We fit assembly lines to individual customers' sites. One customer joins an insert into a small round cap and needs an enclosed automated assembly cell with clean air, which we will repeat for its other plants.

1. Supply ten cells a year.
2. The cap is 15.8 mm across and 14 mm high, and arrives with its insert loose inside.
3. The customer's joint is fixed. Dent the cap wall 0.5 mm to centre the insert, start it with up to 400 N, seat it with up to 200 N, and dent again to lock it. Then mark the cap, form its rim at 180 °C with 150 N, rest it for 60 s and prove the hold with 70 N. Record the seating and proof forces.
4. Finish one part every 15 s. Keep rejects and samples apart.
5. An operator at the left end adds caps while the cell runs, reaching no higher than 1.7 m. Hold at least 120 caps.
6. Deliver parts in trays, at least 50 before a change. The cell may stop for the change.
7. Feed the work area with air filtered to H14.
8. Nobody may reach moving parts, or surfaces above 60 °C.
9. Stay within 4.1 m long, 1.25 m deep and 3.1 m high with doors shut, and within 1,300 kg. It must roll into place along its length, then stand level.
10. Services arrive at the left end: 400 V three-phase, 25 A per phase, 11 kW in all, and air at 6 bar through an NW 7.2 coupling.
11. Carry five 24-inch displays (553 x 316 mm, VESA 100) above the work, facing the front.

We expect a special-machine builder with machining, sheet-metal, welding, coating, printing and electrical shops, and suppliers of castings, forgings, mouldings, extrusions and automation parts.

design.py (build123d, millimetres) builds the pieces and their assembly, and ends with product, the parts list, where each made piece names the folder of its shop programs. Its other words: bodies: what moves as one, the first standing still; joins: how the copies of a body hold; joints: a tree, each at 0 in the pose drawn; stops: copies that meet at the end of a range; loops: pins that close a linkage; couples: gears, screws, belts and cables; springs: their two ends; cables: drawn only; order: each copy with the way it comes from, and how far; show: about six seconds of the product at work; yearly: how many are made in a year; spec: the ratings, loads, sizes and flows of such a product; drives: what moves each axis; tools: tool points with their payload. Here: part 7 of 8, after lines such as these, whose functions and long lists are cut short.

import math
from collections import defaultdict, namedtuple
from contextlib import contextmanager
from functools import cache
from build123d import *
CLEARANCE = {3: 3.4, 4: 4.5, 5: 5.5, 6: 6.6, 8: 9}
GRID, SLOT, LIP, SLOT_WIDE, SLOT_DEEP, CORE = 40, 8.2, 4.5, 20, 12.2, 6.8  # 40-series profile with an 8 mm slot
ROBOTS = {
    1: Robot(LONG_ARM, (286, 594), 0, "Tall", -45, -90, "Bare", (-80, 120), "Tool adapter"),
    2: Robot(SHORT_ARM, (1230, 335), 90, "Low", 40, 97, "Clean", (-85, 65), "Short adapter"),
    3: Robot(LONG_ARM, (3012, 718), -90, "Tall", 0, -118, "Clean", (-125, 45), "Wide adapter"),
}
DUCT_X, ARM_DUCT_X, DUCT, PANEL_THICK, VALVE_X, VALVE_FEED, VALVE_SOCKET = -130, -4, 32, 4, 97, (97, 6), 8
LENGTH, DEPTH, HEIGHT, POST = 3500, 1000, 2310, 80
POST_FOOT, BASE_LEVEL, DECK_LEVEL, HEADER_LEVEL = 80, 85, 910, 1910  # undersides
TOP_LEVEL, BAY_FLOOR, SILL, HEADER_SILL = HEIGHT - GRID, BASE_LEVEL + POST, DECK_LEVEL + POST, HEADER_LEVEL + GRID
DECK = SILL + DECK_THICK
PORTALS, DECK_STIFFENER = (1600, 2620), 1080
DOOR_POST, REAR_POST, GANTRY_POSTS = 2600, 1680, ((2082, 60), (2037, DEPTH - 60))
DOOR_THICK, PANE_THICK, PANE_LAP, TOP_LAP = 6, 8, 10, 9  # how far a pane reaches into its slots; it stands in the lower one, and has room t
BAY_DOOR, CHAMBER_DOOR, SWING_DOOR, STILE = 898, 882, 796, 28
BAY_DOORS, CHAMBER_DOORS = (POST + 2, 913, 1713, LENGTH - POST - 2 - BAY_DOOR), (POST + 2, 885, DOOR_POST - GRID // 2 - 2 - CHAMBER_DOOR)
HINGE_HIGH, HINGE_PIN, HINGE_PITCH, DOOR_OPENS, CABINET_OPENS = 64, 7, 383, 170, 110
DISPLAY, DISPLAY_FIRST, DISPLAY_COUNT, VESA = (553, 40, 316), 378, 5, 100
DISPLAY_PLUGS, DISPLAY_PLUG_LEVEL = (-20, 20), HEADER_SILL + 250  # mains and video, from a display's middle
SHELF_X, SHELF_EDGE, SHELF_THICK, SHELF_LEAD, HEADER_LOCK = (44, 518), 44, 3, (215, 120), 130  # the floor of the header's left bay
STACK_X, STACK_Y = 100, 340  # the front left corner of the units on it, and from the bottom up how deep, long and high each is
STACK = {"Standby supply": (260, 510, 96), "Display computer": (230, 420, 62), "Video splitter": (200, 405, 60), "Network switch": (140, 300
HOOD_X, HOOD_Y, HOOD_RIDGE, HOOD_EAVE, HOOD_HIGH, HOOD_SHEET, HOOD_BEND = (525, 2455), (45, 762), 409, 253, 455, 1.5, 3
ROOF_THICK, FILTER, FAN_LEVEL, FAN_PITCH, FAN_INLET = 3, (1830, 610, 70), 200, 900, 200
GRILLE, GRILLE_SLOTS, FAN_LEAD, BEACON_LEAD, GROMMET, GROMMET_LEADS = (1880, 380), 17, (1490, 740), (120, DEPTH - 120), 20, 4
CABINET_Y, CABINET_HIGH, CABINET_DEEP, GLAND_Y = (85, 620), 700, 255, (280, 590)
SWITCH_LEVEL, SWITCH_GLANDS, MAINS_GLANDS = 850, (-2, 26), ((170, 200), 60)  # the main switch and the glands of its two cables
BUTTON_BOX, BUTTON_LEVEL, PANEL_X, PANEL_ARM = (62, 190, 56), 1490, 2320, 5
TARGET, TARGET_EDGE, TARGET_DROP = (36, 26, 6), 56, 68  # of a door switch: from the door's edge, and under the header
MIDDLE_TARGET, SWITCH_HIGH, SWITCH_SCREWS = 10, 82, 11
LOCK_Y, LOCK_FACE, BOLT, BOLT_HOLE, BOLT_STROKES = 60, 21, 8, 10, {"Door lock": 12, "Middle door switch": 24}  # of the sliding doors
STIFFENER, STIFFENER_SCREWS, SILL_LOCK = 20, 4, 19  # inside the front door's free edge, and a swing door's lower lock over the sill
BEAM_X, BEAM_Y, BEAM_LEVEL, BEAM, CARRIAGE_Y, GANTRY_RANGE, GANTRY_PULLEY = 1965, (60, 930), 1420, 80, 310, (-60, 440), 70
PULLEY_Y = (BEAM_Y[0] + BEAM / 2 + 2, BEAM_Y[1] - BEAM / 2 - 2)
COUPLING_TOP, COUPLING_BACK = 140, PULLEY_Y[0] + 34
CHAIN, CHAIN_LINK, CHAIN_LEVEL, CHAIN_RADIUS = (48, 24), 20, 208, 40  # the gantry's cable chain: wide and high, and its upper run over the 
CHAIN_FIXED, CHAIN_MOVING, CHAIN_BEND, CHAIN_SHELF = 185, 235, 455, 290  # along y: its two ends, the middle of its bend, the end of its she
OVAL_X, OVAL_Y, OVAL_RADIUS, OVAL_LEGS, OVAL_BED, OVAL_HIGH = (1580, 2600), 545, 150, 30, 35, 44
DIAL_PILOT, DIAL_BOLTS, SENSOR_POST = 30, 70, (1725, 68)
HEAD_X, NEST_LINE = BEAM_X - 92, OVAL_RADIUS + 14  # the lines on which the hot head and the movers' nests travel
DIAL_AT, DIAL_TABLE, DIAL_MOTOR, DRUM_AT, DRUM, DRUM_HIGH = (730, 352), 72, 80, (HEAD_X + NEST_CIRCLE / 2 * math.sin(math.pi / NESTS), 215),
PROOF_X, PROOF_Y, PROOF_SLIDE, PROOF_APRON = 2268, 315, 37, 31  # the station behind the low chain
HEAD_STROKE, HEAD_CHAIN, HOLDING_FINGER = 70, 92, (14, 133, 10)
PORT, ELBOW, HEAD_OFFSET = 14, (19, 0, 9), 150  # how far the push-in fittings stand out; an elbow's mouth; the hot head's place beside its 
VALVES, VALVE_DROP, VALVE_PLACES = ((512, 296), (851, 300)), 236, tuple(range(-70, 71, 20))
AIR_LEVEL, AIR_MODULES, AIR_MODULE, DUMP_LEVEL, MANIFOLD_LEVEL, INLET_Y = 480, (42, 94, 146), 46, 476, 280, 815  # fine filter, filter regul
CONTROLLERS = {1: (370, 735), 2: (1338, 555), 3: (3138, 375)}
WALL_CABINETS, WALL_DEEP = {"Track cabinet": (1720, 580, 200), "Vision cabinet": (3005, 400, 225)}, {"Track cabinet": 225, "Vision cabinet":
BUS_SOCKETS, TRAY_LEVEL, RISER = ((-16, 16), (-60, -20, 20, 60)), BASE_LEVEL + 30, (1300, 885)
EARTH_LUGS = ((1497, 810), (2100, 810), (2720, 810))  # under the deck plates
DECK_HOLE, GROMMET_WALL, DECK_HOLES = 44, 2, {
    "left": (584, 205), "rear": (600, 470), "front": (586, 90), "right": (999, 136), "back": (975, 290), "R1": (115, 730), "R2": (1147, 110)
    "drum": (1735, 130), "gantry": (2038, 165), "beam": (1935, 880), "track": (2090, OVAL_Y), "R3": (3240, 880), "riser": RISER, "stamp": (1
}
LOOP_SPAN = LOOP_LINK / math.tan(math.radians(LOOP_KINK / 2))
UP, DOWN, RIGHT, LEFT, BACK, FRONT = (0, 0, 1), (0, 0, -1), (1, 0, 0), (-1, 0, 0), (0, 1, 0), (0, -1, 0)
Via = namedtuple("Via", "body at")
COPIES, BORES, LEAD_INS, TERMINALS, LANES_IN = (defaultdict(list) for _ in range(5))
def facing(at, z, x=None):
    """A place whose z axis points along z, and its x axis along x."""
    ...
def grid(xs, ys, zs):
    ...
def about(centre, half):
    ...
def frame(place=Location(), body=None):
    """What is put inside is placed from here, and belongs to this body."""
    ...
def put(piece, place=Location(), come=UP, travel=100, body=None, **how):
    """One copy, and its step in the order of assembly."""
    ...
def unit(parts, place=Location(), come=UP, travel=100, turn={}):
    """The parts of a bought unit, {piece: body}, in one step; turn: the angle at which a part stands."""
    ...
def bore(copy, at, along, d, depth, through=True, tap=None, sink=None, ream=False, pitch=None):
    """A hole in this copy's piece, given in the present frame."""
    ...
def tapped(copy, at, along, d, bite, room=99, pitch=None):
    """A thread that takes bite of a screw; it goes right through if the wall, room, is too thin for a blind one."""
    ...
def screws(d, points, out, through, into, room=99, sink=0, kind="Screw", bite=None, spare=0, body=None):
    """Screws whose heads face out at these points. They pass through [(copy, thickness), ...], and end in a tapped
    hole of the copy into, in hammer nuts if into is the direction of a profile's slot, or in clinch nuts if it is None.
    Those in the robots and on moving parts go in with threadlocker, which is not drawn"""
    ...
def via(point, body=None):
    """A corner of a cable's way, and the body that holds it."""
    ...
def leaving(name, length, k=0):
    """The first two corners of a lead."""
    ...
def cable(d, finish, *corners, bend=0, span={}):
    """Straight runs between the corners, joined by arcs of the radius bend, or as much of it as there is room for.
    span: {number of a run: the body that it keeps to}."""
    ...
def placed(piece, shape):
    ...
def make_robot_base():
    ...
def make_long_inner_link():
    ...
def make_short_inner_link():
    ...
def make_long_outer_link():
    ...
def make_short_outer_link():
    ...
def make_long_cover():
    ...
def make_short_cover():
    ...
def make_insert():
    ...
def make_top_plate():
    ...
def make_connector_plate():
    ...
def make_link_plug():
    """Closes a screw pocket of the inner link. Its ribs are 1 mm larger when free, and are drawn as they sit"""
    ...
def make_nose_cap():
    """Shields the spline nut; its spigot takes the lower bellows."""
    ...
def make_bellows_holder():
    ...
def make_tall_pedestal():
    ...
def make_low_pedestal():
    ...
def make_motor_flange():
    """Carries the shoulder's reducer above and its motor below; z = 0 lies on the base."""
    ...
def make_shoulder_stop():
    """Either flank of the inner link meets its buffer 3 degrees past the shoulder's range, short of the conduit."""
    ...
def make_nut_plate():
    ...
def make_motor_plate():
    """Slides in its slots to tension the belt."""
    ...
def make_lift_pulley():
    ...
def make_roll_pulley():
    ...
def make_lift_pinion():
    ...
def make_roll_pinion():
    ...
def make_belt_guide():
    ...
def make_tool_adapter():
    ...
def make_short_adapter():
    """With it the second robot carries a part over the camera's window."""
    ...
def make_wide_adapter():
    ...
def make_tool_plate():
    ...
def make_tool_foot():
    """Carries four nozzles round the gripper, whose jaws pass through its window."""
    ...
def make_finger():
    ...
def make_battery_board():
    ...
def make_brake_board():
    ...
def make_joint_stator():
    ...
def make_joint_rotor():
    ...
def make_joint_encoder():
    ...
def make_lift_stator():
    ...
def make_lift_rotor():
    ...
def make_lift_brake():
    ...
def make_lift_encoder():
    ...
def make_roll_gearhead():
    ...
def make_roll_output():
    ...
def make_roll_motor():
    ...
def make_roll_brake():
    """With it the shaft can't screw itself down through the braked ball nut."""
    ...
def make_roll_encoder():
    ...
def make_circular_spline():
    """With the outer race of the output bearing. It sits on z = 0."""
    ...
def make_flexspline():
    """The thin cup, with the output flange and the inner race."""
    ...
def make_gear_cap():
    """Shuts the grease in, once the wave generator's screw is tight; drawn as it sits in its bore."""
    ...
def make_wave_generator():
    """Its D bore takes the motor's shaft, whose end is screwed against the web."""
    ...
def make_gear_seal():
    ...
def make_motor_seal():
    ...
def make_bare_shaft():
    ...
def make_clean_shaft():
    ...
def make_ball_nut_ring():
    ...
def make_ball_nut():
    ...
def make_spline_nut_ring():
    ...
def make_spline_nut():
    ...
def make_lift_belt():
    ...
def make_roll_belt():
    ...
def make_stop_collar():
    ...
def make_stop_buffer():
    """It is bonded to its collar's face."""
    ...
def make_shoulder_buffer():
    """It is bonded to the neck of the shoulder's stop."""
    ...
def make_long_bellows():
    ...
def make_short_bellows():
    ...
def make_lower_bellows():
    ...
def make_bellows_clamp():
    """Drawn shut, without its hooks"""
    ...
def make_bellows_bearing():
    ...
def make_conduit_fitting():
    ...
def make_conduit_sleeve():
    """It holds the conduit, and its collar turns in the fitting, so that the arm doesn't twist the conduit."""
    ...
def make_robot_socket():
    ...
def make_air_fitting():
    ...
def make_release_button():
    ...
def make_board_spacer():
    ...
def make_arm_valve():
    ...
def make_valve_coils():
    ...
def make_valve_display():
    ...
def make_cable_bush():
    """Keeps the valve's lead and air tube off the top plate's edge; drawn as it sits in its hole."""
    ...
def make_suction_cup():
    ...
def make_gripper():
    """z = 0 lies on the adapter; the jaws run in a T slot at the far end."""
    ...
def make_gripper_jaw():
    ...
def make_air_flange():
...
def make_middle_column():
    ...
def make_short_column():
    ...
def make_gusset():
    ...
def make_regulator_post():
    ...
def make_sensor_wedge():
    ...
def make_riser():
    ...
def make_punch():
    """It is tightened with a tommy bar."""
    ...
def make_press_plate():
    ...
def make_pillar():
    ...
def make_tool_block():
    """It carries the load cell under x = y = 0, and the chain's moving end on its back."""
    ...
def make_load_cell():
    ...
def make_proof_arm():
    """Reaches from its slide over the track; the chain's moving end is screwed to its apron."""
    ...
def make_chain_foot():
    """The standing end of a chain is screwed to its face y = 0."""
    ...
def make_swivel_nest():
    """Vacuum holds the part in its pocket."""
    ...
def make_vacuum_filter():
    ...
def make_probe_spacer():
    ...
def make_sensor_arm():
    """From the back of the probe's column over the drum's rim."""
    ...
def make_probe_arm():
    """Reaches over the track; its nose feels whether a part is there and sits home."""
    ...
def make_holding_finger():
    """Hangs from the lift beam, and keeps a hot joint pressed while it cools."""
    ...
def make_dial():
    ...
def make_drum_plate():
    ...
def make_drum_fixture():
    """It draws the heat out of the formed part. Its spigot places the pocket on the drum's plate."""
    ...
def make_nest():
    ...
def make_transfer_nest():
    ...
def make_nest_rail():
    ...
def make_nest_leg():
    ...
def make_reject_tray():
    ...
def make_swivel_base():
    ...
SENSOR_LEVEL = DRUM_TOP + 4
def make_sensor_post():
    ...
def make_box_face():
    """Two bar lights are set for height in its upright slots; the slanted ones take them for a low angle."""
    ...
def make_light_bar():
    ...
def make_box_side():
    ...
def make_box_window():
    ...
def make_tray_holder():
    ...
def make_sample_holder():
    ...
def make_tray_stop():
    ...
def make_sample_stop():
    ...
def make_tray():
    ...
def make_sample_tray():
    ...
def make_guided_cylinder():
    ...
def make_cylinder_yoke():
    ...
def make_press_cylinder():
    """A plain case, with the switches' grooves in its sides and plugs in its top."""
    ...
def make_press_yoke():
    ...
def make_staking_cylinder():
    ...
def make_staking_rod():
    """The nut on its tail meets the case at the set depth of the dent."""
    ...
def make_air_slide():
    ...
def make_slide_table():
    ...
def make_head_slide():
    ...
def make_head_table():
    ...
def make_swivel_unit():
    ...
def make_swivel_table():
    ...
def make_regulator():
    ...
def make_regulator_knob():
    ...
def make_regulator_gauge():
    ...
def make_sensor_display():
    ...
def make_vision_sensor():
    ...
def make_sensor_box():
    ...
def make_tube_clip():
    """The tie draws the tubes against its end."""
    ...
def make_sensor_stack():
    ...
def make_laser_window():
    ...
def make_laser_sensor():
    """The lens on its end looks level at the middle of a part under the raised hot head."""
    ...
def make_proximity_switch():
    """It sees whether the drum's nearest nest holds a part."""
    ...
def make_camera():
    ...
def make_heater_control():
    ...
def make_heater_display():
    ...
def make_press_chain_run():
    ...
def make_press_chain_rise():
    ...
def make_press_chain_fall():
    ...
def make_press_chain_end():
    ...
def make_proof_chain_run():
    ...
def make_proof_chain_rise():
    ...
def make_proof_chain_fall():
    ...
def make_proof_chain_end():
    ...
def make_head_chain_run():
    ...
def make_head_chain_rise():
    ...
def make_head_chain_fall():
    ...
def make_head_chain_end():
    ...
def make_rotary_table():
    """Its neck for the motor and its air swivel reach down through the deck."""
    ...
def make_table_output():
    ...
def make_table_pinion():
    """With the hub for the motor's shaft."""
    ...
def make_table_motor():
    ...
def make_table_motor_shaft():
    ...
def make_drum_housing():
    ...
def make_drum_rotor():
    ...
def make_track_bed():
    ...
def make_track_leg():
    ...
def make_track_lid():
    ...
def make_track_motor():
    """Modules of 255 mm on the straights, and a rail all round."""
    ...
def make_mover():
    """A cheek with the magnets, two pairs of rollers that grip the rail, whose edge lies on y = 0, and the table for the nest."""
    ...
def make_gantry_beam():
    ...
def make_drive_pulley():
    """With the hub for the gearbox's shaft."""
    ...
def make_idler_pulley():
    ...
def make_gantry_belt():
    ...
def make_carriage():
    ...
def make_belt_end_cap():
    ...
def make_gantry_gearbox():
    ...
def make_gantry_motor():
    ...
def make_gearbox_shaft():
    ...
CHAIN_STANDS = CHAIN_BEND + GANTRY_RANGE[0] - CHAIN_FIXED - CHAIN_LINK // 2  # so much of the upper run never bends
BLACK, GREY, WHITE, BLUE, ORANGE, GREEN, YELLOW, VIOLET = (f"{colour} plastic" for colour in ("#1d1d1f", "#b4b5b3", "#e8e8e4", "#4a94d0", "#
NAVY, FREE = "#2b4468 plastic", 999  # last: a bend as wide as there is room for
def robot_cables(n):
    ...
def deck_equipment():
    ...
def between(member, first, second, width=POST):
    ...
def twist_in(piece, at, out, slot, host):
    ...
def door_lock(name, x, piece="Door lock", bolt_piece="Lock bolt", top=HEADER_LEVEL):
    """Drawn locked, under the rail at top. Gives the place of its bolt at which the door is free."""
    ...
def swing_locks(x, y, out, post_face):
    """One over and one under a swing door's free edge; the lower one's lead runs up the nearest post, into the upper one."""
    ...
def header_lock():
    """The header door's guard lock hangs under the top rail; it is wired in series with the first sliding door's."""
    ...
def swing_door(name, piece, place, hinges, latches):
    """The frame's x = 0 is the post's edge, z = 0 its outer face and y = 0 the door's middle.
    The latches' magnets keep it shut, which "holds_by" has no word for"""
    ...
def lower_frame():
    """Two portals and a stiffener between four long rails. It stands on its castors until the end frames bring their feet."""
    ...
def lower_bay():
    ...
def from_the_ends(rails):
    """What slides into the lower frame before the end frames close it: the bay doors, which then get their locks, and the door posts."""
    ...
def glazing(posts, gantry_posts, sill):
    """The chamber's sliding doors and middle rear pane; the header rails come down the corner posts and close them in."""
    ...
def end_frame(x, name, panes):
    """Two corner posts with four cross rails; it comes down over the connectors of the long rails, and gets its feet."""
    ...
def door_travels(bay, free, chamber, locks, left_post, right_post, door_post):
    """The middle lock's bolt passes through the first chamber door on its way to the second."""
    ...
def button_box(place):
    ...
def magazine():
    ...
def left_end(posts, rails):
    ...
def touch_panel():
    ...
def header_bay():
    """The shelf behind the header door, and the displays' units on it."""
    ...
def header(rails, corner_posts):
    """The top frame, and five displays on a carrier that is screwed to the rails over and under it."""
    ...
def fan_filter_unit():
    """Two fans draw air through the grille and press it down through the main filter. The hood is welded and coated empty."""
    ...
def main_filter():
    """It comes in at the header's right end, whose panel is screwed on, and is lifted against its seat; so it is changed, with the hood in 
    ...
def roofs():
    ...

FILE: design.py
def cell():
    rails = lower_frame()
    bay, free, posts = from_the_ends(rails)
    right_posts, _ = end_frame(LENGTH - GRID, "right end frame", ("Right bay panel", "Right pane", None, None))
    left_posts, left_rails = end_frame(GRID, "left end frame", (None,) * 4)
    lower_bay()
    gantry_posts = deck_equipment()
    magazine()
    chamber, headers = glazing(posts, gantry_posts, rails[DEPTH - GRID, DECK_LEVEL])
    locks = [door_lock("door bolt 1", CHAMBER_DOORS[0] + TARGET_EDGE), door_lock("door bolt 2", CHAMBER_DOORS[1] + TARGET_EDGE, "Middle door switch", "Middle lock bolt"),
             door_lock("door bolt 3", CHAMBER_DOORS[2] + CHAMBER_DOOR - TARGET_EDGE)]
    touch_panel()
    corners = list(zip(left_posts, right_posts))
    for member in [*rails.values(), *headers]:
        between(member, *corners[member.place.position.Y > DEPTH / 2])
    door_travels(bay, free, chamber, locks, left_posts[0], right_posts[0], posts[0])
    left_end(left_posts, left_rails)
    header_bay()
    header(headers, corners)
    roofs()
    fan_filter_unit()
    with frame(Pos(60, DEPTH - 60, HEIGHT + ROOF_THICK)):
        bore(COPIES["Left roof"][0], (0, 0, 0), DOWN, CLEARANCE[8], ROOF_THICK)
        tapped(left_posts[1], (0, 0, -ROOF_THICK), DOWN, 8, 13)
        unit({"Beacon": None, "Beacon lens": None}, travel=20)
    level, hinges = (SILL + HEADER_LEVEL) / 2, (-HINGE_PITCH, 0, HINGE_PITCH)
    for name, x, y, out in (("front door", LENGTH - POST, 0, FRONT), ("rear door 1", REAR_POST - GRID / 2, DEPTH, BACK), ("rear door 2", LENGTH - POST, DEPTH, BACK)):
        latches = swing_locks(x - 2 - SWING_DOOR + TARGET_EDGE, y - out[1] * GRID / 2, out, min(x, DOOR_POST + GRID / 2))
        swing_door(name, "Swing door" if out == FRONT else "Rear door", facing((x, y, level), out, RIGHT), hinges, latches)
    catch = header_lock()
    main_filter()
    panel = put("Right header panel", facing((LENGTH, POST - 32, HEADER_SILL - 32), RIGHT, BACK), RIGHT, 20)
    screws(5, grid(LENGTH + DOOR_THICK, about(DEPTH / 2, 320), (HEADER_SILL - 20, TOP_LEVEL + 20)), RIGHT, [(panel, DOOR_THICK)], BACK, kind="Button screw")
    swing_door("header door", "Header door", facing((0, DEPTH - POST, (HEADER_SILL + TOP_LEVEL) / 2), LEFT, BACK), (-88, 88), [(catch, SILL_LOCK)])
    glass = put("Rear left pane", facing((50, DEPTH + DOOR_THICK, SILL - 32), FRONT, RIGHT), BACK, 20)
    screws(5, grid((150, 800), DEPTH + DOOR_THICK, (SILL - 20, HEADER_LEVEL + 20)), BACK, [(glass, DOOR_THICK)], RIGHT, kind="Button screw")
    for x in (POST + 1, LENGTH / 2 + 1):  # they come off for work on the vision cabinet and the rear trays
        glass = put("Rear bay pane", facing((x, DEPTH + DOOR_THICK, BAY_FLOOR - 32), FRONT, RIGHT), BACK, 20)
        middle = x + PANES["Rear bay pane"][0] / 2
        screws(5, grid((*about(middle, 780), *about(middle, 260)), DEPTH + DOOR_THICK, (BAY_FLOOR - 20, DECK_LEVEL + 20)), BACK, [(glass, DOOR_THICK)], RIGHT, kind="Button screw")
    button_box(facing((LENGTH, 60, BUTTON_LEVEL + 12), RIGHT, BACK))
    for z in (126, 526, 865, 1248, 1643, 1947, 2269):
        twist_in("Cable block", (LENGTH - GRID / 2, 0, z), FRONT, UP, right_posts[0])
    for z in (960, 1130, 1295):
        twist_in("Cable block", (0, GRID / 2, z), LEFT, UP, left_posts[0])


# ================================================================ the cell's cables and air lines
TAKEN, LANE_ANGLE = defaultdict(int), defaultdict(float)


def lead(name, length=40):
    """Two corners out of the next free terminal of this part."""
    TAKEN[name] += 1
    return leaving(name, length, TAKEN[name] - 1)


def down_through(hole, d, above, below):
    """Two corners, so far over and under the deck, in the next free place of a deck hole."""
    radius = DECK_HOLE / 2 - GROMMET_WALL - d / 2 - 2
    angle = LANE_ANGLE[hole] + (d / 2 + 0.5) / radius
    LANE_ANGLE[hole] += (d + 1) / radius
    x, y = DECK_HOLES[hole][0] + radius * math.cos(angle), DECK_HOLES[hole][1] + radius * math.sin(angle)
    return [(x, y, DECK + above), (x, y, SILL - below)]


def from_cabinet(module, d, to_x):
    """Out of the cabinet, and along the rear trays to to_x; it steps over the portals."""
    k = TAKEN["cabinet"]
    TAKEN["cabinet"] += 1
    start, drop = lead(module, 45)
    exit_y, y, z = GLAND_Y[1] - 24 - 12 * k, 834 + 13 * (k % 5), TRAY_LEVEL + 16 + 13 * (k // 5)
    corners = [start, drop, (80, drop.at.Y, drop.at.Z - 25), (80, exit_y, 225), (310 + 2 * k, exit_y, 225), (320 + 2 * k, y, 215), (470 + 6 * k, y, z)]
    for x, high in zip(PORTALS, (187, 250 + 9 * k)):
        if to_x > x:
            corners += [(x - 300, y, z), (x - 190, y, high), (x - 100, y - 75, high), (x + 80, y - 75, high), (x + 170, y, min(high, 205)), (x + 280, y, z)]
    return corners + [(to_x, y, z)] * (to_x > corners[-1][0] + 40)


def rising(corners, z):
    return corners + [(corners[-1][0] + 60, corners[-1][1], z)]


def by_prop(module, d, z):
    """From the cabinet, up the first portal's rear prop."""
    corners = from_cabinet(module, d, PORTALS[0] - 250)
    x, y = PORTALS[0] - 55 - 11 * (TAKEN["cabinet"] % 3), corners[-1][1] - 30
    return corners + [(x, y, corners[-1][2]), (x, y, z)]


def down_to_valve(d, colour, over, under):
    """Coloured tubes end at a push-in union in the deck hole, which is not drawn, and run on in black"""
    union = (*over[-1][:2], SILL)
    if colour == BLACK:
        cable(d, colour, *over, *under, bend=100)
    else:
        cable(d, colour, *over, union, bend=100)
        cable(d, BLACK, union, *under, bend=100)


def air_line(k, valve, slot, hole, above, over):
    """From the corners over the deck to a port of this valve, or, if k is 2, to its inputs; it hangs in a loop under the terminal.
    With no hole named, its port stands right over one."""
    (x, y), (d, colour) = VALVES[valve], ((6, BLUE), (6, BLACK), (4, BLACK))[k]
    top, bottom = down_through(hole, d, above + 5 * k, 110) if hole else grid(over[0].at.X, over[0].at.Y, (DECK, SILL - 110))
    hang = SILL - VALVE_DROP - 48 - 7 * ((3 * slot + 5 * k) % 7)
    end = (x + VALVE_PLACES[slot], y + (-14, 6, -40)[k], SILL - VALVE_DROP - (PORT, PORT, -8)[k])
    if bottom[0] > DECK_STIFFENER + 200:  # along under the deck
        far = [bottom, (bottom[0] - 80 * (bottom[1] < 330), 230 + 8 * k, bottom[2]), (x + 300, 230 + 8 * k, bottom[2]), (x + 110, end[1], hang)]
    else:
        far = [(*bottom[:2], hang)]
    down_to_valve(d, colour, [*(over if hole else over[:1]), top], [*far, (*end[:2], hang), end])


Regulated = namedtuple("Regulated", "way_in way_out hole above")


def air_lines(name, valve, hole, above, *way_there, regulated=None):
    """Two tubes and the switches' lead of one actuator. A regulator in the first tube sets its force."""
    slot = TAKEN[valve]
    TAKEN[valve] += 1
    for k, length in enumerate((32, 28, 44)):
        start, shift = lead(name, length), Vector(7 * (k - 1), 0, 5 * (k - 1))
        if regulated and k == 0:
            cable(6, BLUE, *start, *regulated.way_in, *lead("Regulator", 36)[::-1], bend=100)
            air_line(k, valve, slot, regulated.hole, regulated.above, [*lead("Regulator", 36), *regulated.way_out])
        else:
            air_line(k, valve, slot, hole, above, [*start, *[Via(c.body, c.at + shift) for c in map(via, way_there)]])


def chain_way(x, start, end):
    """From the carriage along the chain's lower run, round its bend and back along the upper run, so far off its middle."""
    upper, far = BEAM_LEVEL + CHAIN_LEVEL, CHAIN_BEND + CHAIN_RADIUS
    lower = upper - 2 * CHAIN_RADIUS
    return [*[via((BEAM_X + x, y, z), "gantry") for y, z in ((start, lower), (far, lower), (far, upper))], via((BEAM_X + x, end, upper))]


def station_lines():
    # The second robot comes to the swivel from behind: the stamp's tube dips under its way, and what arches over to the right deck hole passes in front
    air_lines("stamp", 1, "stamp", 110, regulated=Regulated([(1075, 350, 1130), (832, 246, 1110)], [(848, 232, 1295), (842, 66, 1295), (965, 66, 1250)], "right", 170))
    arc = [(790, 280, 1215), (690, 245, 1240), (612, 215, 1215)]
    air_lines("pull-down press", 0, "front", 130, *[(x, y + 14, z) for x, y, z in arc[:2]], (615, 160, 1205), regulated=Regulated(arc, [(582, 150, 1200), (580, 95, 1170)], "front", 90))
    air_lines("press", 0, "rear", 140, (672, 378, 1185), (615, 385, 1180))
    air_lines("left staker", 0, "rear", 80)
    air_lines("lifter", 0, "left", 40, (385, 172, 1040), (470, 162, 1022), (545, 185, 1040))
    air_lines("front staker", 0, "front", 45, (750, 168, 1105), (775, 70, 1060), (690, 52, 1030), (625, 56, 1045))
    air_lines("swivel", 1, "back", 55)
    air_lines("probe", 1, "probe", 60, (1622, 215, 1368), (1616, 172, 1290), (1616, 175, 1170), (1590, 245, 1090))
    air_lines("proof press", 1, None, 0)
    for name, hole, above, over in (("feed nest", "left", 50, [(398, 190, 1026), (470, 172, 1018), (548, 196, 1045)]), ("swivel nest", "right", 90, [(880, 85, 1215), (985, 92, 1180)])):  # vacuum
        air_line(0, 0, TAKEN[0], hole, above, [*lead(name, 20), *over])
        TAKEN[0] += 1
    air_lines("lift beam", 1, "gantry", 60)
    air_lines("lift beam", 1, "beam", 60)
    for x in about(0, (CHAIN[0] - CHAIN[1]) / 2):  # the stretch of the upper run whose length changes is drawn without links
        level = BEAM_LEVEL + CHAIN_LEVEL
        cable(CHAIN[1], BLACK, via((BEAM_X + x, CHAIN_BEND, level), "gantry"), (BEAM_X + x, CHAIN_FIXED + CHAIN_STANDS, level))
    slot, lower = TAKEN[1], BEAM_LEVEL + CHAIN_LEVEL - 2 * CHAIN_RADIUS

    def through_chain(k):
        x, start, end = 7 * (k - 2), CHAIN_MOVING - 20 - 2 * k, CHAIN_FIXED - 40 + 4 * k
        return [via((BEAM_X - 60, start, lower + 25), "gantry"), *chain_way(x, start, end), (BEAM_X + 62, end, BEAM_LEVEL + CHAIN_LEVEL)]

    for k, length in enumerate((52, 46, 70)):
        air_line(k, 1, slot, "gantry", 560, [*lead("head", length), *through_chain(k)])
    beside_slide = lambda k: [via((HEAD_X - 66 - 8 * k, y, z), "head") for y, z in ((CARRIAGE_Y - HEAD_OFFSET - 50, 1300), (CARRIAGE_Y - HEAD_CHAIN, 1320))]
    to_chain = lambda k: [*beside_slide(k), *LANES_IN["Head chain"][k], via((HEAD_X + 10, 185 - 8 * k, 1460), "gantry"), via((HEAD_X + 14, 170 - 8 * k, 1590), "gantry")]
    air_line(0, 1, slot + 1, "gantry", 540, [*lead("hot head", 55), *to_chain(0), *through_chain(3)])
    x, y = GANTRY_POSTS[0]
    cable(6, GREY, *lead("hot head"), *to_chain(1), *through_chain(4), (x + 60, 150, 1620), (x + 60, 130, 1560), (x + 60, 130, 1490), bend=LOOP_SPAN / 2)

def sensor_leads():
    """To the bus box on the first portal."""
    def to_bus_box(k, colour, *corners):
        x = PORTALS[0] - 30 - 7 * k
        cable(4, colour, *corners, (x, 185, SILL - 140), (x, 175, 330), *lead("Bus box-1", 70)[::-1], bend=50)

    ways = (
        ("Sensor stack", "right", YELLOW, 190, [(858, 246, 1185), (842, 240, 1320), (836, 58, 1320), (965, 58, 1280)]),
        ("Sensor box", "front", WHITE, 80, [(625, 100, DECK + 85)]),
        ("Laser sensor", "drum", BLACK, 100, [(1706, 118, DECK + 160)]),
        ("proximity", "drum", GREY, 60, [(SENSOR_POST[0] - 50, SENSOR_POST[1], DECK + SENSOR_LEVEL)]),
    )
    for k, (name, hole, colour, above, way_round) in enumerate(ways):
        to_bus_box(k, colour, *lead(name, 25), *way_round, *down_through(hole, 4, above, 130))
    for k in (0, 1):  # the vision sensor's supply and its result
        cable(4, BLACK, *lead("Vision sensor", 22), (725, 112 - 12 * k, DECK + 30 + 25 * k), *lead("Sensor box", 25 + 12 * k)[::-1], bend=FREE)
    for k, (name, chain, way_round) in enumerate((("press cell", "Press chain", []), ("proof cell", "Proof chain", [(PROOF_X - 48, PROOF_Y - 10, DECK + 150), (PROOF_X - 50, PROOF_Y - 62, DECK + 85)]))):
        lane, start = LANES_IN[chain][0], lead(name, 27)
        under = Via(lane[0].body, lane[0].at - Vector(0, 0, 16 + 20 * k))
        to_bus_box(len(ways) + k, BLACK, *start, *[via(p, under.body) for p in way_round], under, *lane, (lane[-1].at.X, lane[-1].at.Y, SILL - 130))


def air_supply():
    """From the inlet to the manifold, and on to the valve terminals."""
    cable(14, BLACK, *lead("air inlet", 22), (-20, 900, 236), (-14, 885, 356), (-6, 800, 356), (30, 735, 310), (62, 790, 190), (62, 672, 190), (60, 660, AIR_LEVEL), lead("air unit")[0], bend=FREE)
    cable(8, BLACK, *lead("air unit", 40), (30, 800, 560), (8, 790, 470), *lead("dump valve", 50)[::-1], bend=FREE)
    cable(8, WHITE, *lead("dump valve", 20), (-16, 905, 380), *lead("air manifold", 20)[::-1], bend=FREE)
    for k, (x, y) in enumerate(VALVES):
        behind = [(x + 30, y + 16, SILL - VALVE_DROP + 60), (x + 30, y + 150, SILL - VALVE_DROP + 60), (x + 30, 875 + 10 * k, 870), (150 + 14 * k, 875 + 10 * k, 870)]
        cable(8, WHITE, *behind, *leaving("air manifold", 80 + 14 * k, -1 - k)[::-1], bend=70)


def robot_lines():
    """Power and signal from each controller, and air from the manifold."""
    for n, (x, y) in CONTROLLERS.items():
        for k, (d, plug) in enumerate(((11, "power"), (9, "signal"))):
            start, out = lead(f"R{n}", 58)
            top, bottom = down_through(f"R{n}", d, 85, {1: 160, 2: 130, 3: 75}[n] + 15 * k)
            end, before = leaving(f"controller {n} {plug}", 63)
            z, coil = end.at.Z, 110 + 14 * k
            between_them = {
                1: [(271, 720, z), (271, before.at.Y, z)],
                2: [(end.at.X, 170, 790 - 15 * k)],
                3: [(3280, 400, bottom[2]), (3300 - 15 * k, 110, 690), (3270 - 15 * k, coil, 330), (3200, coil, 160), (2940 + 90 * k, coil, 160), (2940 + 90 * k, coil, 290 + 50 * k), (3200, coil + 30, 290 + 50 * k), (3260, 100, z)],
            }[n]
            cable(d, BLACK, start, out, top, bottom, *between_them, before, end, bend=FREE)
        start, out = lead(f"R{n}", 40)
        top, bottom = down_through(f"R{n}", 6, 130, {1: 110, 2: 110, 3: 50}[n])
        to_rear = {2: [(1120, 300, 885), (1050, 665, 885)], 3: [(bottom[0] - 100, 665, 885), (1620, 665, 885), (1560, 748, 885), (1150, 748, 885)]}
        along_deck = [*to_rear[n], (600, 665 + 8 * n, 885), (520, 885, 885), (100 + 10 * n, 885, 885)] if n > 1 else []
        cable(6, BLACK, start, out, top, bottom, *along_deck, *lead("air manifold", 30 + 10 * n)[::-1], bend=70)


def drive_cables():
    """From the track cabinet to the servos of the stations, and from the vision cabinet to camera and heater."""
    x0, x1 = (WALL_CABINETS[name][0] for name in WALL_CABINETS)
    top = lambda x: [(x, 760, 905), (x, 760, 860)]
    for k, (d, colour) in enumerate(((9, ORANGE), (6, VIOLET))):
        x, y, z = DIAL_AT[0] - DIAL_MOTOR + 37, DIAL_AT[1] - 10, SILL - 368 - 14 * k
        cable(d, BLACK, (x, y, z), (x, y - 70, z), (x + 85, y - 70, z + 40), (x + 90, 560 + 12 * k, 850), (x + 400, 755 + 12 * k, 840), (x0, 755 + 12 * k, 840), bend=70)
        motor = (BEAM_X - 62 + 18 * k, PULLEY_Y[0] + 65, BEAM_LEVEL + COUPLING_TOP + 235)
        cable(d, BLACK, motor, (motor[0], 225, motor[2]), (2030 + 12 * k, 190, 1720), *down_through("gantry", d, 520, 85), *top(x0 + 330 + 15 * k), bend=60)
        cable(d, colour, (OVAL_X[0] + 400 + 20 * k, OVAL_Y + OVAL_RADIUS - 60, DECK + 88), (OVAL_X[0] + 400 + 20 * k, OVAL_Y, DECK + 88), *down_through("track", d, 88, 85), *top(x0 + 400 + 15 * k))
    x, y = DRUM_AT
    cable(8, BLACK, (x - DRUM / 2, y, DECK + 45), (x - DRUM / 2 - 45, y, DECK + 45), *down_through("drum", 8, 45, 85), (x0 - 45, 240, 905), (x0 - 45, 640, 905), *top(x0 + 60))
    to_vision = lambda k: [(PORTALS[1] - 200, 250 + 10 * k, 880), (PORTALS[1] + 100, 250 + 10 * k, 880), (x1 - 80, 800, 800 - 30 * k), (x1, 800, 800 - 30 * k)]
    cable(6, WHITE, *lead("camera", 110), *down_through("box", 6, 30, 110), (PORTALS[0] - 100, 240, 880), *to_vision(0))
    x, y = GANTRY_POSTS[0]
    cable(7, BLACK, (x + 60, 130, 1320), (x + 60, 130, 1200), *down_through("gantry", 7, 45, 110), *to_vision(1), bend=60)


CONTROLLER_FEEDS = (("Breaker block", 10), ("Safety relay", 6), ("Logic controller", 6))  # mains, stop circuit and field bus


def supply_cables():
    """Mains, 24 V, bus and stop circuit, from the cabinet."""
    gear = lambda a, b, d, colour: cable(d, colour, *(first := lead(a, 60)), (100, first[1].at.Y, first[1].at.Z), (100, (last := lead(b, 40))[1].at.Y, last[1].at.Z), *last[::-1])
    for a, b, d, colour in (("Breaker block", "Contactor pair", 8, BLACK), ("Breaker block", "Power supply", 6, BLACK), ("Power supply", "Logic controller", 6, BLUE), ("Power supply", "Safety relay", 6, BLUE), ("Safety relay", "Contactor pair", 4, YELLOW),
                            ("Logic controller", "Safety relay", 5, VIOLET)):
        gear(a, b, d, colour)
    start, z = lead("Breaker block", 70), BAY_FLOOR + MAINS_GLANDS[1]
    inside = ([(110, CABINET_Y[1] - 2, BAY_FLOOR + 120), (110, 530, BAY_FLOOR + 120)], [*start, (60, start[1].at.Y, 575), (60, 440, 330)])
    for k, (x, corners) in enumerate(zip(MAINS_GLANDS[0], inside)):  # from the inlet under the rear rail to the main switch, and back to the breakers
        gland, under = leaving("main switch", SWITCH_LEVEL - 110, 1 - k)
        cable(12, BLACK, *corners, (x, 530, z), (x, 760, z), (x, 860, under.at.Z), under, gland)
    for k, (module, d) in enumerate(CONTROLLER_FEEDS):
        end, before = leaving(f"controller 3 {module}", 60)
        cable(d, BLACK, *rising(from_cabinet(module, d, 3000), 215), (3250, 500, 215), (3240 + 12 * k, 115, 260), (3200, 115, end.at.Z), before, end, bend=FREE)
    for k, (module, d) in enumerate((("Breaker block", 8), ("Logic controller", 6), ("Contactor pair", 7))):
        x = WALL_CABINETS["Vision cabinet"][0] + 130 + 30 * k
        corners = from_cabinet(module, d, x)
        cable(d, BLACK, *corners, (x, corners[-1][1], WALL_CABINETS["Vision cabinet"][2]))
    under_post = [(3300, 700, 215), (3330, 260, 60), (LENGTH - GRID / 2, -30, 40), (LENGTH - GRID / 2, -26, 200)]
    cable(5, GREY, *rising(from_cabinet("Safety relay", 5, 3100), 205), *under_post, (LENGTH - GRID / 2, -26, 1270), (LENGTH + 20, -20, 1310), (LENGTH + 14, 60, 1360), (LENGTH + 14, 60, BUTTON_LEVEL + 12 - BUTTON_BOX[1] / 2))
    for k, (module, d) in enumerate((("Contactor pair", 10), ("Logic controller", 6))):
        cable(d, BLACK, *by_prop(module, d, 260), (PORTALS[0], 790, 330), *lead("prop plug", 50)[::-1], bend=90)
        start, out = lead("prop plug", 150)
        cable(d, BLACK, start, out, (WALL_CABINETS["Track cabinet"][0], out.at.Y, out.at.Z))
    for k, (module, d) in enumerate(CONTROLLER_FEEDS):
        end, before = leaving(f"controller 2 {module}", 60)
        cable(d, BLACK, *by_prop(module, d, 790), (end.at.X, 600, 790), (end.at.X, before.at.Y, 780), before, end, bend=90)
        (end, before), start = leaving(f"controller 1 {module}", 70), lead(module, 45)
        cable(d, BLACK, *start, (80, start[1].at.Y, start[1].at.Z - 25), (80, GLAND_Y[0] + 15 + 15 * k, 215), (end.at.X, GLAND_Y[0] + 15 + 15 * k, 215), before, end)
    bus = lead("Bus box-2", 80)
    cable(7, BLACK, *by_prop("Logic controller", 7, 380), *bus[::-1], bend=60)
    cable(7, GREY, *lead("Bus box-2", 90), *lead("Bus box-1", 90)[::-1], bend=FREE)
    for k in range(len(BAY_DOORS)):  # the bay doors' locks, along under their rail and round the first portal's prop
        (start, out), x, z = lead("bay lock", 25), PORTALS[0] + 62 + 6 * k, DECK_LEVEL - SWITCH_HIGH - 14 - 6 * k
        cable(4, GREY, start, out, (out.at.X, LOCK_Y, z), (x, LOCK_Y, z), (x, 450, 420), *lead("Bus box-2", 70 + 8 * k)[::-1])
    for k, (x, y) in enumerate(VALVES):
        cable(7, BLACK, *by_prop("Logic controller", 7, 870), (1180, 790, 870), (x + 60, y + 260, 870), (x + 60, y + 120, SILL - VALVE_DROP + 60), (x + 60, y + 16, SILL - VALVE_DROP + 60), bend=70)
    start = lead("Safety relay", 45)
    cable(5, GREY, (-14, GRID / 2, BUTTON_LEVEL - BUTTON_BOX[1] / 2), (-26, GRID / 2, 1330), (-26, GRID / 2, 935), (-26, 200, 890), (60, 300, 888), (290, 300, 888), (290, GLAND_Y[0] + 45, 245), (80, GLAND_Y[0] + 45, 245), (80, start[1].at.Y, start[1].at.Z - 25), *start[::-1])
    for k, (module, way_round) in enumerate((("Safety relay", [(40, 760, 590)]), ("Logic controller", [(-20, 886, 596), (60, 840, 596)]))):  # the dump valve's coil, and the pressure switch
        start, y = lead(module, 45), GLAND_Y[1] - 10 - 6 * k
        cable(4, BLACK, *lead("dump valve", 35), *way_round, (270, 660 + 6 * k, 580), (270, y, 252), (80, y, 252), (80, start[1].at.Y, start[1].at.Z - 25), *start[::-1])


def earth_wires():
    """From the inlet to the cabinet's stud and the earth terminals, on to the bar on the frame, and from there to each deck plate."""
    for level, (stud, out) in ((134, lead("earth", 45)), (106, lead("Breaker block", 50))):
        cable(5, GREEN, (96, CABINET_Y[1] - 2, BAY_FLOOR + level), (96, out.at.Y, BAY_FLOOR + level), *[(96, out.at.Y, out.at.Z)] * (out.at.Z > 400), out, stud)
    cable(5, GREEN, *by_prop("Breaker block", 5, 620), *lead("earth bar", 60)[::-1])
    for k in range(len(EARTH_LUGS)):
        (start, out), (lug, tail) = lead("earth bar", 24 + 8 * k), lead("deck earth", 22)
        cable(4, GREEN, start, out, (out.at.X, out.at.Y, 890), (tail.at.X, out.at.Y, 890), tail, lug)


def header_cables():
    """Up the riser to the displays, fans, beacon, touch panel and door switches; they keep under or beside the main filter's way."""
    (x, y), level, first = RISER, HEADER_SILL + 60, DISPLAY_FIRST + DISPLAY[0] / 2
    cable(DUCT, BLACK, (x, y, SILL - 60), (x, y, HEADER_SILL))
    up = lambda module, d, dx, dy: [*by_prop(module, d, 780), (x + dx, y + dy, 800), (x + dx, y + dy, level + 90)]
    cable(7, BLACK, *up("Safety relay", 7, 8, 0), *lead("Bus box-3", 150)[::-1])
    over = lambda point, z: (*point[:2], z)
    for (module, d, dx), piece in zip((("Logic controller", 6, -9), ("Power supply", 6, -2)), ("Network switch", "Standby supply")):
        end, out = leaving(piece, 60, -1)
        cable(d, GREY, *up(module, d, dx, 0), (SHELF_X[1], DEPTH - POST + dx, level + 90), out, end, bend=60)

    def over_stack(piece):
        """In a loop over the units, to the displays' backs."""
        start, out = lead(piece, 215)
        x, z = start.at.X - 20, TOP_LEVEL - 30
        return [start, out, (x, out.at.Y - 20, out.at.Z + 55), (x, STACK_Y + 330, z), (x, 200, z), (SHELF_X[1], 90, z)]

    fans = [(sum(HOOD_X) / 2 + dx, sum(HOOD_Y) / 2 + 120, HEIGHT + ROOF_THICK + FAN_LEVEL - 114.5) for dx in about(0, FAN_PITCH / 2)]
    mains = up("Breaker block", 7, 0, 8)
    plugs = [(first + k * DISPLAY[0] + DISPLAY_PLUGS[0], DISPLAY[1] + 2, DISPLAY_PLUG_LEVEL) for k in range(DISPLAY_COUNT)]
    behind = lambda point, by: (point[0], point[1] + by, point[2])
    cable(7, BLACK, *mains, over(behind(plugs[2], 55), level + 90), behind(plugs[2], 55), plugs[2])
    for a, b in zip(plugs, plugs[1:]):
        cable(6, BLACK, a, behind(a, 58), behind(b, 58), b, bend=40)
    for k, fan in enumerate(fans):
        hole = (about(FAN_LEAD[0], GROMMET_LEADS)[k], FAN_LEAD[1])
        feed = up("Breaker block", 6, 0, -8) if k == 0 else [plugs[2], behind(plugs[2], 45), over(behind(plugs[2], 45), level + 80)]
        cable(6, BLACK, *feed, over(hole, level + 110), over(hole, fan[2] + 25), behind(fan, 130), fan)
    beside = (fans[0][0] - 20, *fans[0][1:])
    cable(4, GREEN, beside, behind(beside, 100), *lead("hood earth", 60)[::-1])  # from the first fan's earth terminal to the hood
    for k, plug in enumerate(plugs):
        video = (plug[0] - DISPLAY_PLUGS[0] + DISPLAY_PLUGS[1], *plug[1:])
        cable(6, WHITE, *over_stack("Video splitter"), over(behind(video, 40 + 5 * k), 2245), behind(video, 35), video, bend=60)
    start = lead("touch panel", 70)
    cable(6, GREY, *start, (start[1].at.X - 100, 100, 2240), *over_stack("Display computer")[::-1], bend=60)
    for a, b in (("Standby supply", "Display computer"), ("Standby supply", "Video splitter"), ("Standby supply", "Network switch"), ("Display computer", "Video splitter"), ("Display computer", "Network switch")):
        cable(6, WHITE, *lead(a, 600 - STACK[a][1]), *lead(b, 560 - STACK[b][1])[::-1], bend=FREE)
    for k in range(len(TERMINALS["door switch"])):
        start, out = lead("door switch", 35)
        inward = 120 if start.at.Y < DEPTH / 2 else DEPTH - 120
        cable(4, BLACK, start, out, (out.at.X, inward, out.at.Z), (out.at.X, inward, level + 8 * k), *[(SHELF_X[1], inward, level)] * (k == 0), *lead("Bus box-3", 70 + 8 * k)[::-1])
    top, hole = HEIGHT + ROOF_THICK, (BEACON_LEAD[0] + GROMMET_LEADS, BEACON_LEAD[1])
    cable(5, GREY, (94, DEPTH - 94, top + 35), (*hole, top + 35), (*hole, top - 5), (*hole, 2225), (SHELF_X[1], DEPTH - 100, 2225), *lead("Bus box-3", 130)[::-1], bend=120)


def wiring():
    for n in ROBOTS:
        robot_cables(n)
    station_lines()
    sensor_leads()
    air_supply()
    robot_lines()
    drive_cables()
    supply_cables()
    earth_wires()
    header_cables()


cell()
wiring()


if __name__ == "__main__":
    assembly = Compound(children=[
        *placed("Robot base", make_robot_base()),  # Robot base
        *placed("Long inner link", make_long_inner_link()),  # Long inner link
        *placed("Short inner link", make_short_inner_link()),  # Short inner link
        *placed("Long outer link", make_long_outer_link()),  # Long outer link
        *placed("Short outer link", make_short_outer_link()),  # Short outer link
        *placed("Long cover", make_long_cover()),  # Long cover
        *placed("Short cover", make_short_cover()),  # Short cover
        *placed("Insert", make_insert()),  # Insert
        *placed("Top plate", make_top_plate()),  # Top plate
        *placed("Connector plate", make_connector_plate()),  # Connector plate
        *placed("Link plug", make_link_plug()),  # Link plug
        *placed("Nose cap", make_nose_cap()),  # Nose cap
        *placed("Bellows holder", make_bellows_holder()),  # Bellows holder
        *placed("Tall pedestal", make_tall_pedestal()),  # Tall pedestal
        *placed("Low pedestal", make_low_pedestal()),  # Low pedestal
        *placed("Motor flange", make_motor_flange()),  # Motor flange
        *placed("Shoulder stop", make_shoulder_stop()),  # Shoulder stop
        *placed("Nut plate", make_nut_plate()),  # Nut plate
        *placed("Motor plate", make_motor_plate()),  # Motor plate
        *placed("Lift pulley", make_lift_pulley()),  # Lift pulley
        *placed("Roll pulley", make_roll_pulley()),  # Roll pulley
        *placed("Lift pinion", make_lift_pinion()),  # Lift pinion
        *placed("Roll pinion", make_roll_pinion()),  # Roll pinion
        *placed("Belt guide", make_belt_guide()),  # Belt guide
        *placed("Tool adapter", make_tool_adapter()),  # Tool adapter
        *placed("Short adapter", make_short_adapter()),  # Short adapter
        *placed("Wide adapter", make_wide_adapter()),  # Wide adapter
        *placed("Tool plate", make_tool_plate()),  # Tool plate
        *placed("Tool foot", make_tool_foot()),  # Tool foot
        *placed("Finger", make_finger()),  # Finger
        *placed("Battery board", make_battery_board()),  # Battery board
        *placed("Brake board", make_brake_board()),  # Brake board
        *placed("Joint stator", make_joint_stator()),  # Joint stator
        *placed("Joint rotor", make_joint_rotor()),  # Joint rotor
        *placed("Joint encoder", make_joint_encoder()),  # Joint encoder
        *placed("Lift stator", make_lift_stator()),  # Lift stator
        *placed("Lift rotor", make_lift_rotor()),  # Lift rotor
        *placed("Lift brake", make_lift_brake()),  # Lift brake
        *placed("Lift encoder", make_lift_encoder()),  # Lift encoder
        *placed("Roll gearhead", make_roll_gearhead()),  # Roll gearhead
        *placed("Roll output", make_roll_output()),  # Roll output
        *placed("Roll motor", make_roll_motor()),  # Roll motor
        *placed("Roll brake", make_roll_brake()),  # Roll brake
        *placed("Roll encoder", make_roll_encoder()),  # Roll encoder
        *placed("Circular spline", make_circular_spline()),  # Circular spline
        *placed("Flexspline", make_flexspline()),  # Flexspline
        *placed("Gear cap", make_gear_cap()),  # Gear cap
        *placed("Wave generator", make_wave_generator()),  # Wave generator
        *placed("Gear seal", make_gear_seal()),  # Gear seal
        *placed("Motor seal", make_motor_seal()),  # Motor seal
        *placed("Bare shaft", make_bare_shaft()),  # Bare shaft
        *placed("Clean shaft", make_clean_shaft()),  # Clean shaft
        *placed("Ball nut ring", make_ball_nut_ring()),  # Ball nut ring
        *placed("Ball nut", make_ball_nut()),  # Ball nut
        *placed("Spline nut ring", make_spline_nut_ring()),  # Spline nut ring
        *placed("Spline nut", make_spline_nut()),  # Spline nut
        *placed("Lift belt", make_lift_belt()),  # Lift belt
        *placed("Roll belt", make_roll_belt()),  # Roll belt
        *placed("Stop collar", make_stop_collar()),  # Stop collar
        *placed("Stop buffer", make_stop_buffer()),  # Stop buffer
        *placed("Shoulder buffer", make_shoulder_buffer()),  # Shoulder buffer
        *placed("Long bellows", make_long_bellows()),  # Long bellows
        *placed("Short bellows", make_short_bellows()),  # Short bellows
        *placed("Lower bellows", make_lower_bellows()),  # Lower bellows
        *placed("Bellows clamp", make_bellows_clamp()),  # Bellows clamp
        *placed("Bellows bearing", make_bellows_bearing()),  # Bellows bearing
        *placed("Conduit fitting", make_conduit_fitting()),  # Conduit fitting
        *placed("Conduit sleeve", make_conduit_sleeve()),  # Conduit sleeve
        *placed("Robot socket", make_robot_socket()),  # Robot socket
        *placed("Air fitting", make_air_fitting()),  # Air fitting
        *placed("Release button", make_release_button()),  # Release button
        *placed("Board spacer", make_board_spacer()),  # Board spacer
        *placed("Arm valve", make_arm_valve()),  # Arm valve
        *placed("Valve coils", make_valve_coils()),  # Valve coils
        *placed("Valve display", make_valve_display()),  # Valve display
        *placed("Cable bush", make_cable_bush()),  # Cable bush
        *placed("Suction cup", make_suction_cup()),  # Suction cup
        *placed("Gripper", make_gripper()),  # Gripper
        *placed("Gripper jaw", make_gripper_jaw()),  # Gripper jaw
        *placed("Air flange", make_air_flange()),  # Air flange
        *placed("Tool spacer", make_tool_spacer()),  # Tool spacer
        *placed("Blow nozzle", make_blow_nozzle()),  # Blow nozzle
        *placed("Flow control", make_flow_control()),  # Flow control
        *placed("Jaw pinion", make_jaw_pinion()),  # Jaw pinion
        *placed("Dowel", make_dowel()),  # Dowel
        *placed("Corner post", make_corner_post()),  # Corner post
        *placed("Long rail", make_long_rail()),  # Long rail
        *placed("Cross rail", make_cross_rail()),  # Cross rail
        *placed("Prop", make_prop()),  # Prop
        *placed("Header rail", make_header_rail()),  # Header rail
        *placed("Header cross rail", make_header_cross_rail()),  # Header cross rail
        *placed("Door post", make_door_post()),  # Door post
        *placed("Gantry post", make_gantry_post()),  # Gantry post
        *placed("Bay track", make_bay_track()),  # Bay track
        *placed("Chamber track", make_chamber_track()),  # Chamber track
        *placed("Bay stile", make_bay_stile()),  # Bay stile
        *placed("Chamber stile", make_chamber_stile()),  # Chamber stile
        *placed("Door stiffener", make_door_stiffener()),  # Door stiffener
        *placed("Foot plate", make_foot_plate()),  # Foot plate
        *placed("Levelling foot", make_levelling_foot()),  # Levelling foot
        *placed("Lock ring", make_lock_ring()),  # Lock ring
        *placed("Rear castor fork", make_rear_castor_fork()),  # Rear castor fork
        *placed("Front castor fork", make_front_castor_fork()),  # Front castor fork
        *placed("Castor wheel", make_castor_wheel()),  # Castor wheel
        *placed("Bay door", make_bay_door()),  # Bay door
        *placed("Plain bay door", make_plain_bay_door()),  # Plain bay door
        *placed("End bay door", make_end_bay_door()),  # End bay door
        *placed("Chamber door", make_chamber_door()),  # Chamber door
        *placed("Swing door", make_swing_door()),  # Swing door
        *placed("Rear door", make_rear_door()),  # Rear door
        *placed("Header door", make_header_door()),  # Header door
        *placed("Rear left pane", make_rear_left_pane()),  # Rear left pane
        *placed("Rear middle pane", make_rear_middle_pane()),  # Rear middle pane
        *placed("Rear bay pane", make_rear_bay_pane()),  # Rear bay pane
        *placed("Rear header panel", make_rear_header_panel()),  # Rear header panel
        *placed("Left pane", make_left_pane()),  # Left pane
        *placed("Right pane", make_right_pane()),  # Right pane
        *placed("Right bay panel", make_right_bay_panel()),  # Right bay panel
        *placed("Right header panel", make_right_header_panel()),  # Right header panel
        *placed("Handle", make_handle()),  # Handle
        *placed("Offset handle", make_offset_handle()),  # Offset handle
        *placed("Frame leaf", make_frame_leaf()),  # Frame leaf
        *placed("Door leaf", make_door_leaf()),  # Door leaf
        *placed("Panel block", make_panel_block()),  # Panel block
        *placed("Cable block", make_cable_block()),  # Cable block
        *placed("Door switch", make_door_switch()),  # Door switch
        *placed("Sill lock", make_sill_lock()),  # Sill lock
        *placed("Door lock", make_door_lock()),  # Door lock
        *placed("Middle door switch", make_middle_door_switch()),  # Middle door switch
        *placed("Lock bolt", make_lock_bolt()),  # Lock bolt
        *placed("Middle lock bolt", make_middle_lock_bolt()),  # Middle lock bolt
        *placed("Door target", make_door_target()),  # Door target
        *placed("Lock target", make_lock_target()),  # Lock target
        *placed("Middle door target", make_middle_door_target()),  # Middle door target
        *placed("Hood", make_hood()),  # Hood
        *placed("Hood end", make_hood_end()),  # Hood end
        *placed("Fan deck", make_fan_deck()),  # Fan deck
        *placed("Hood bracket", make_hood_bracket()),  # Hood bracket
        *placed("Grille", make_grille()),  # Grille
        *placed("Prefilter", make_prefilter()),  # Prefilter
        *placed("Main filter", make_main_filter()),  # Main filter
        *placed("Filter gasket", make_filter_gasket()),  # Filter gasket
        *placed("Filter seat", make_filter_seat()),  # Filter seat
        *placed("Filter guide", make_filter_guide()),  # Filter guide
        *placed("Filter clamp", make_filter_clamp()),  # Filter clamp
        *placed("Fan motor", make_fan_motor()),  # Fan motor
        *placed("Impeller", make_impeller()),  # Impeller
        *placed("Left roof", make_left_roof()),  # Left roof
        *placed("Right roof", make_right_roof()),  # Right roof
        *placed("Middle roof", make_middle_roof()),  # Middle roof
        *placed("Display carrier", make_display_carrier()),  # Display carrier
        *placed("Panel arm", make_panel_arm()),  # Panel arm
        *placed("Left fascia", make_left_fascia()),  # Left fascia
        *placed("Right fascia", make_right_fascia()),  # Right fascia
        *placed("Service panel", make_service_panel()),  # Service panel
        *placed("Display", make_display()),  # Display
        *placed("Touch panel", make_touch_panel()),  # Touch panel
        *placed("Touch glass", make_touch_glass()),  # Touch glass
        *placed("Header shelf", make_header_shelf()),  # Header shelf
        *placed("Standby supply", make_standby_supply()),  # Standby supply
        *placed("Display computer", make_display_computer()),  # Display computer
        *placed("Video splitter", make_video_splitter()),  # Video splitter
        *placed("Network switch", make_network_switch()),  # Network switch
        *placed("Beacon", make_beacon()),  # Beacon
        *placed("Beacon lens", make_beacon_lens()),  # Beacon lens
        *placed("Button box", make_button_box()),  # Button box
        *placed("Button lid", make_button_lid()),  # Button lid
        *placed("Stop collar ring", make_stop_collar_ring()),  # Stop collar ring
        *placed("Stop button", make_stop_button()),  # Stop button
        *placed("Red button", make_red_button()),  # Red button
        *placed("Green button", make_green_button()),  # Green button
        *placed("Pink button", make_pink_button()),  # Pink button
        *placed("Blue button", make_blue_button()),  # Blue button
        *placed("Cabinet", make_cabinet()),  # Cabinet
        *placed("Cabinet door", make_cabinet_door()),  # Cabinet door
        *placed("Cabinet spacer", make_cabinet_spacer()),  # Cabinet spacer
        *placed("Earth lug", make_earth_lug()),  # Earth lug
        *placed("Earth bar", make_earth_bar()),  # Earth bar
        *placed("Main switch", make_main_switch()),  # Main switch
        *placed("Grommet", make_grommet()),  # Grommet
        *placed("Deck grommet", make_deck_grommet()),  # Deck grommet
        *placed("Breaker block", make_breaker_block()),  # Breaker block
        *placed("Contactor pair", make_contactor_pair()),  # Contactor pair
        *placed("Safety relay", make_safety_relay()),  # Safety relay
        *placed("Power supply", make_power_supply()),  # Power supply
        *placed("Logic controller", make_logic_controller()),  # Logic controller
        *placed("Track cabinet", make_track_cabinet()),  # Track cabinet
        *placed("Vision cabinet", make_vision_cabinet()),  # Vision cabinet
        *placed("Robot controller", make_robot_controller()),  # Robot controller
        *placed("Lying controller", make_lying_controller()),  # Lying controller
        *placed("Controller face", make_controller_face()),  # Controller face
        *placed("Valve terminal", make_valve_terminal()),  # Valve terminal
        *placed("Force regulator", make_force_regulator()),  # Force regulator
        *placed("Bus box", make_bus_box()),  # Bus box
        *placed("Prop plug", make_prop_plug()),  # Prop plug
        *placed("Air unit", make_air_unit()),  # Air unit
        *placed("Air gauge", make_air_gauge()),  # Air gauge
        *placed("Bowl guard", make_bowl_guard()),  # Bowl guard
        *placed("Filter bowl", make_filter_bowl()),  # Filter bowl
        *placed("Dump valve", make_dump_valve()),  # Dump valve
        *placed("Pressure switch", make_pressure_switch()),  # Pressure switch
        *placed("Air manifold", make_air_manifold()),  # Air manifold
        *placed("Air inlet", make_air_inlet()),  # Air inlet
        *placed("Long cable tray", make_long_cable_tray()),  # Long cable tray
        *placed("Middle cable tray", make_middle_cable_tray()),  # Middle cable tray
        *placed("Short cable tray", make_short_cable_tray()),  # Short cable tray
        *placed("Left deck", make_left_deck()),  # Left deck

        *placed("Middle deck", make_middle_deck()),  # Middle deck
        *placed("Right deck", make_right_deck()),  # Right deck
        *placed("Magazine", make_magazine()),  # Magazine
        *placed("Magazine chute", make_magazine_chute()),  # Magazine chute
        *placed("Magazine back", make_magazine_back()),  # Magazine back
        *placed("Magazine sill", make_magazine_sill()),  # Magazine sill
        *placed("Feed bend", make_feed_bend()),  # Feed bend
        *placed("Tall column", make_tall_column()),  # Tall column
        *placed("Middle column", make_middle_column()),  # Middle column
        *placed("Short column", make_short_column()),  # Short column
        *placed("Gusset", make_gusset()),  # Gusset
        *placed("Regulator post", make_regulator_post()),  # Regulator post
        *placed("Sensor wedge", make_sensor_wedge()),  # Sensor wedge
        *placed("Riser", make_riser()),  # Riser
        *placed("Punch", make_punch()),  # Punch
        *placed("Press plate", make_press_plate()),  # Press plate
        *placed("Pillar", make_pillar()),  # Pillar
        *placed("Tool block", make_tool_block()),  # Tool block
        *placed("Load cell", make_load_cell()),  # Load cell
        *placed("Proof arm", make_proof_arm()),  # Proof arm
        *placed("Chain foot", make_chain_foot()),  # Chain foot
        *placed("Swivel nest", make_swivel_nest()),  # Swivel nest
        *placed("Vacuum filter", make_vacuum_filter()),  # Vacuum filter
        *placed("Probe spacer", make_probe_spacer()),  # Probe spacer
        *placed("Sensor arm", make_sensor_arm()),  # Sensor arm
        *placed("Probe arm", make_probe_arm()),  # Probe arm
        *placed("Holding finger", make_holding_finger()),  # Holding finger
        *placed("Dial", make_dial()),  # Dial
        *placed("Drum plate", make_drum_plate()),  # Drum plate
        *placed("Drum fixture", make_drum_fixture()),  # Drum fixture
        *placed("Nest", make_nest()),  # Nest
        *placed("Transfer nest", make_transfer_nest()),  # Transfer nest
        *placed("Nest rail", make_nest_rail()),  # Nest rail
        *placed("Nest leg", make_nest_leg()),  # Nest leg
        *placed("Reject tray", make_reject_tray()),  # Reject tray
        *placed("Swivel base", make_swivel_base()),  # Swivel base
        *placed("Sensor post", make_sensor_post()),  # Sensor post
        *placed("Box face", make_box_face()),  # Box face
        *placed("Light bar", make_light_bar()),  # Light bar
        *placed("Box side", make_box_side()),  # Box side
        *placed("Box window", make_box_window()),  # Box window
        *placed("Tray holder", make_tray_holder()),  # Tray holder
        *placed("Sample holder", make_sample_holder()),  # Sample holder
        *placed("Tray stop", make_tray_stop()),  # Tray stop
        *placed("Sample stop", make_sample_stop()),  # Sample stop
        *placed("Tray", make_tray()),  # Tray
        *placed("Sample tray", make_sample_tray()),  # Sample tray
        *placed("Guided cylinder", make_guided_cylinder()),  # Guided cylinder
        *placed("Cylinder yoke", make_cylinder_yoke()),  # Cylinder yoke
        *placed("Press cylinder", make_press_cylinder()),  # Press cylinder
        *placed("Press yoke", make_press_yoke()),  # Press yoke
        *placed("Staking cylinder", make_staking_cylinder()),  # Staking cylinder
        *placed("Staking rod", make_staking_rod()),  # Staking rod
        *placed("Air slide", make_air_slide()),  # Air slide
        *placed("Slide table", make_slide_table()),  # Slide table
        *placed("Head slide", make_head_slide()),  # Head slide
        *placed("Head table", make_head_table()),  # Head table
        *placed("Swivel unit", make_swivel_unit()),  # Swivel unit
        *placed("Swivel table", make_swivel_table()),  # Swivel table
        *placed("Regulator", make_regulator()),  # Regulator
        *placed("Regulator knob", make_regulator_knob()),  # Regulator knob
        *placed("Regulator gauge", make_regulator_gauge()),  # Regulator gauge
        *placed("Sensor display", make_sensor_display()),  # Sensor display
        *placed("Vision sensor", make_vision_sensor()),  # Vision sensor
        *placed("Sensor box", make_sensor_box()),  # Sensor box
        *placed("Tube clip", make_tube_clip()),  # Tube clip
        *placed("Sensor stack", make_sensor_stack()),  # Sensor stack
        *placed("Laser window", make_laser_window()),  # Laser window
        *placed("Laser sensor", make_laser_sensor()),  # Laser sensor
        *placed("Proximity switch", make_proximity_switch()),  # Proximity switch
        *placed("Camera", make_camera()),  # Camera
        *placed("Heater control", make_heater_control()),  # Heater control
        *placed("Heater display", make_heater_display()),  # Heater display
        *placed("Press chain run", make_press_chain_run()),  # Press chain run
        *placed("Press chain rise", make_press_chain_rise()),  # Press chain rise
        *placed("Press chain fall", make_press_chain_fall()),  # Press chain fall
        *placed("Press chain end", make_press_chain_end()),  # Press chain end
        *placed("Proof chain run", make_proof_chain_run()),  # Proof chain run
        *placed("Proof chain rise", make_proof_chain_rise()),  # Proof chain rise
        *placed("Proof chain fall", make_proof_chain_fall()),  # Proof chain fall
        *placed("Proof chain end", make_proof_chain_end()),  # Proof chain end
        *placed("Head chain run", make_head_chain_run()),  # Head chain run
        *placed("Head chain rise", make_head_chain_rise()),  # Head chain rise
        *placed("Head chain fall", make_head_chain_fall()),  # Head chain fall
        *placed("Head chain end", make_head_chain_end()),  # Head chain end
        *placed("Rotary table", make_rotary_table()),  # Rotary table
        *placed("Table output", make_table_output()),  # Table output
        *placed("Table pinion", make_table_pinion()),  # Table pinion
        *placed("Table motor", make_table_motor()),  # Table motor
        *placed("Table motor shaft", make_table_motor_shaft()),  # Table motor shaft
        *placed("Drum housing", make_drum_housing()),  # Drum housing
        *placed("Drum rotor", make_drum_rotor()),  # Drum rotor
        *placed("Track bed", make_track_bed()),  # Track bed
        *placed("Track leg", make_track_leg()),  # Track leg
        *placed("Track lid", make_track_lid()),  # Track lid
        *placed("Track motor", make_track_motor()),  # Track motor
        *placed("Mover", make_mover()),  # Mover
        *placed("Gantry beam", make_gantry_beam()),  # Gantry beam
        *placed("Drive pulley", make_drive_pulley()),  # Drive pulley
        *placed("Idler pulley", make_idler_pulley()),  # Idler pulley
        *placed("Gantry belt", make_gantry_belt()),  # Gantry belt
        *placed("Carriage", make_carriage()),  # Carriage
        *placed("Belt end cap", make_belt_end_cap()),  # Belt end cap
        *placed("Gantry gearbox", make_gantry_gearbox()),  # Gantry gearbox
        *placed("Gantry motor", make_gantry_motor()),  # Gantry motor
        *placed("Gearbox shaft", make_gearbox_shaft()),  # Gearbox shaft
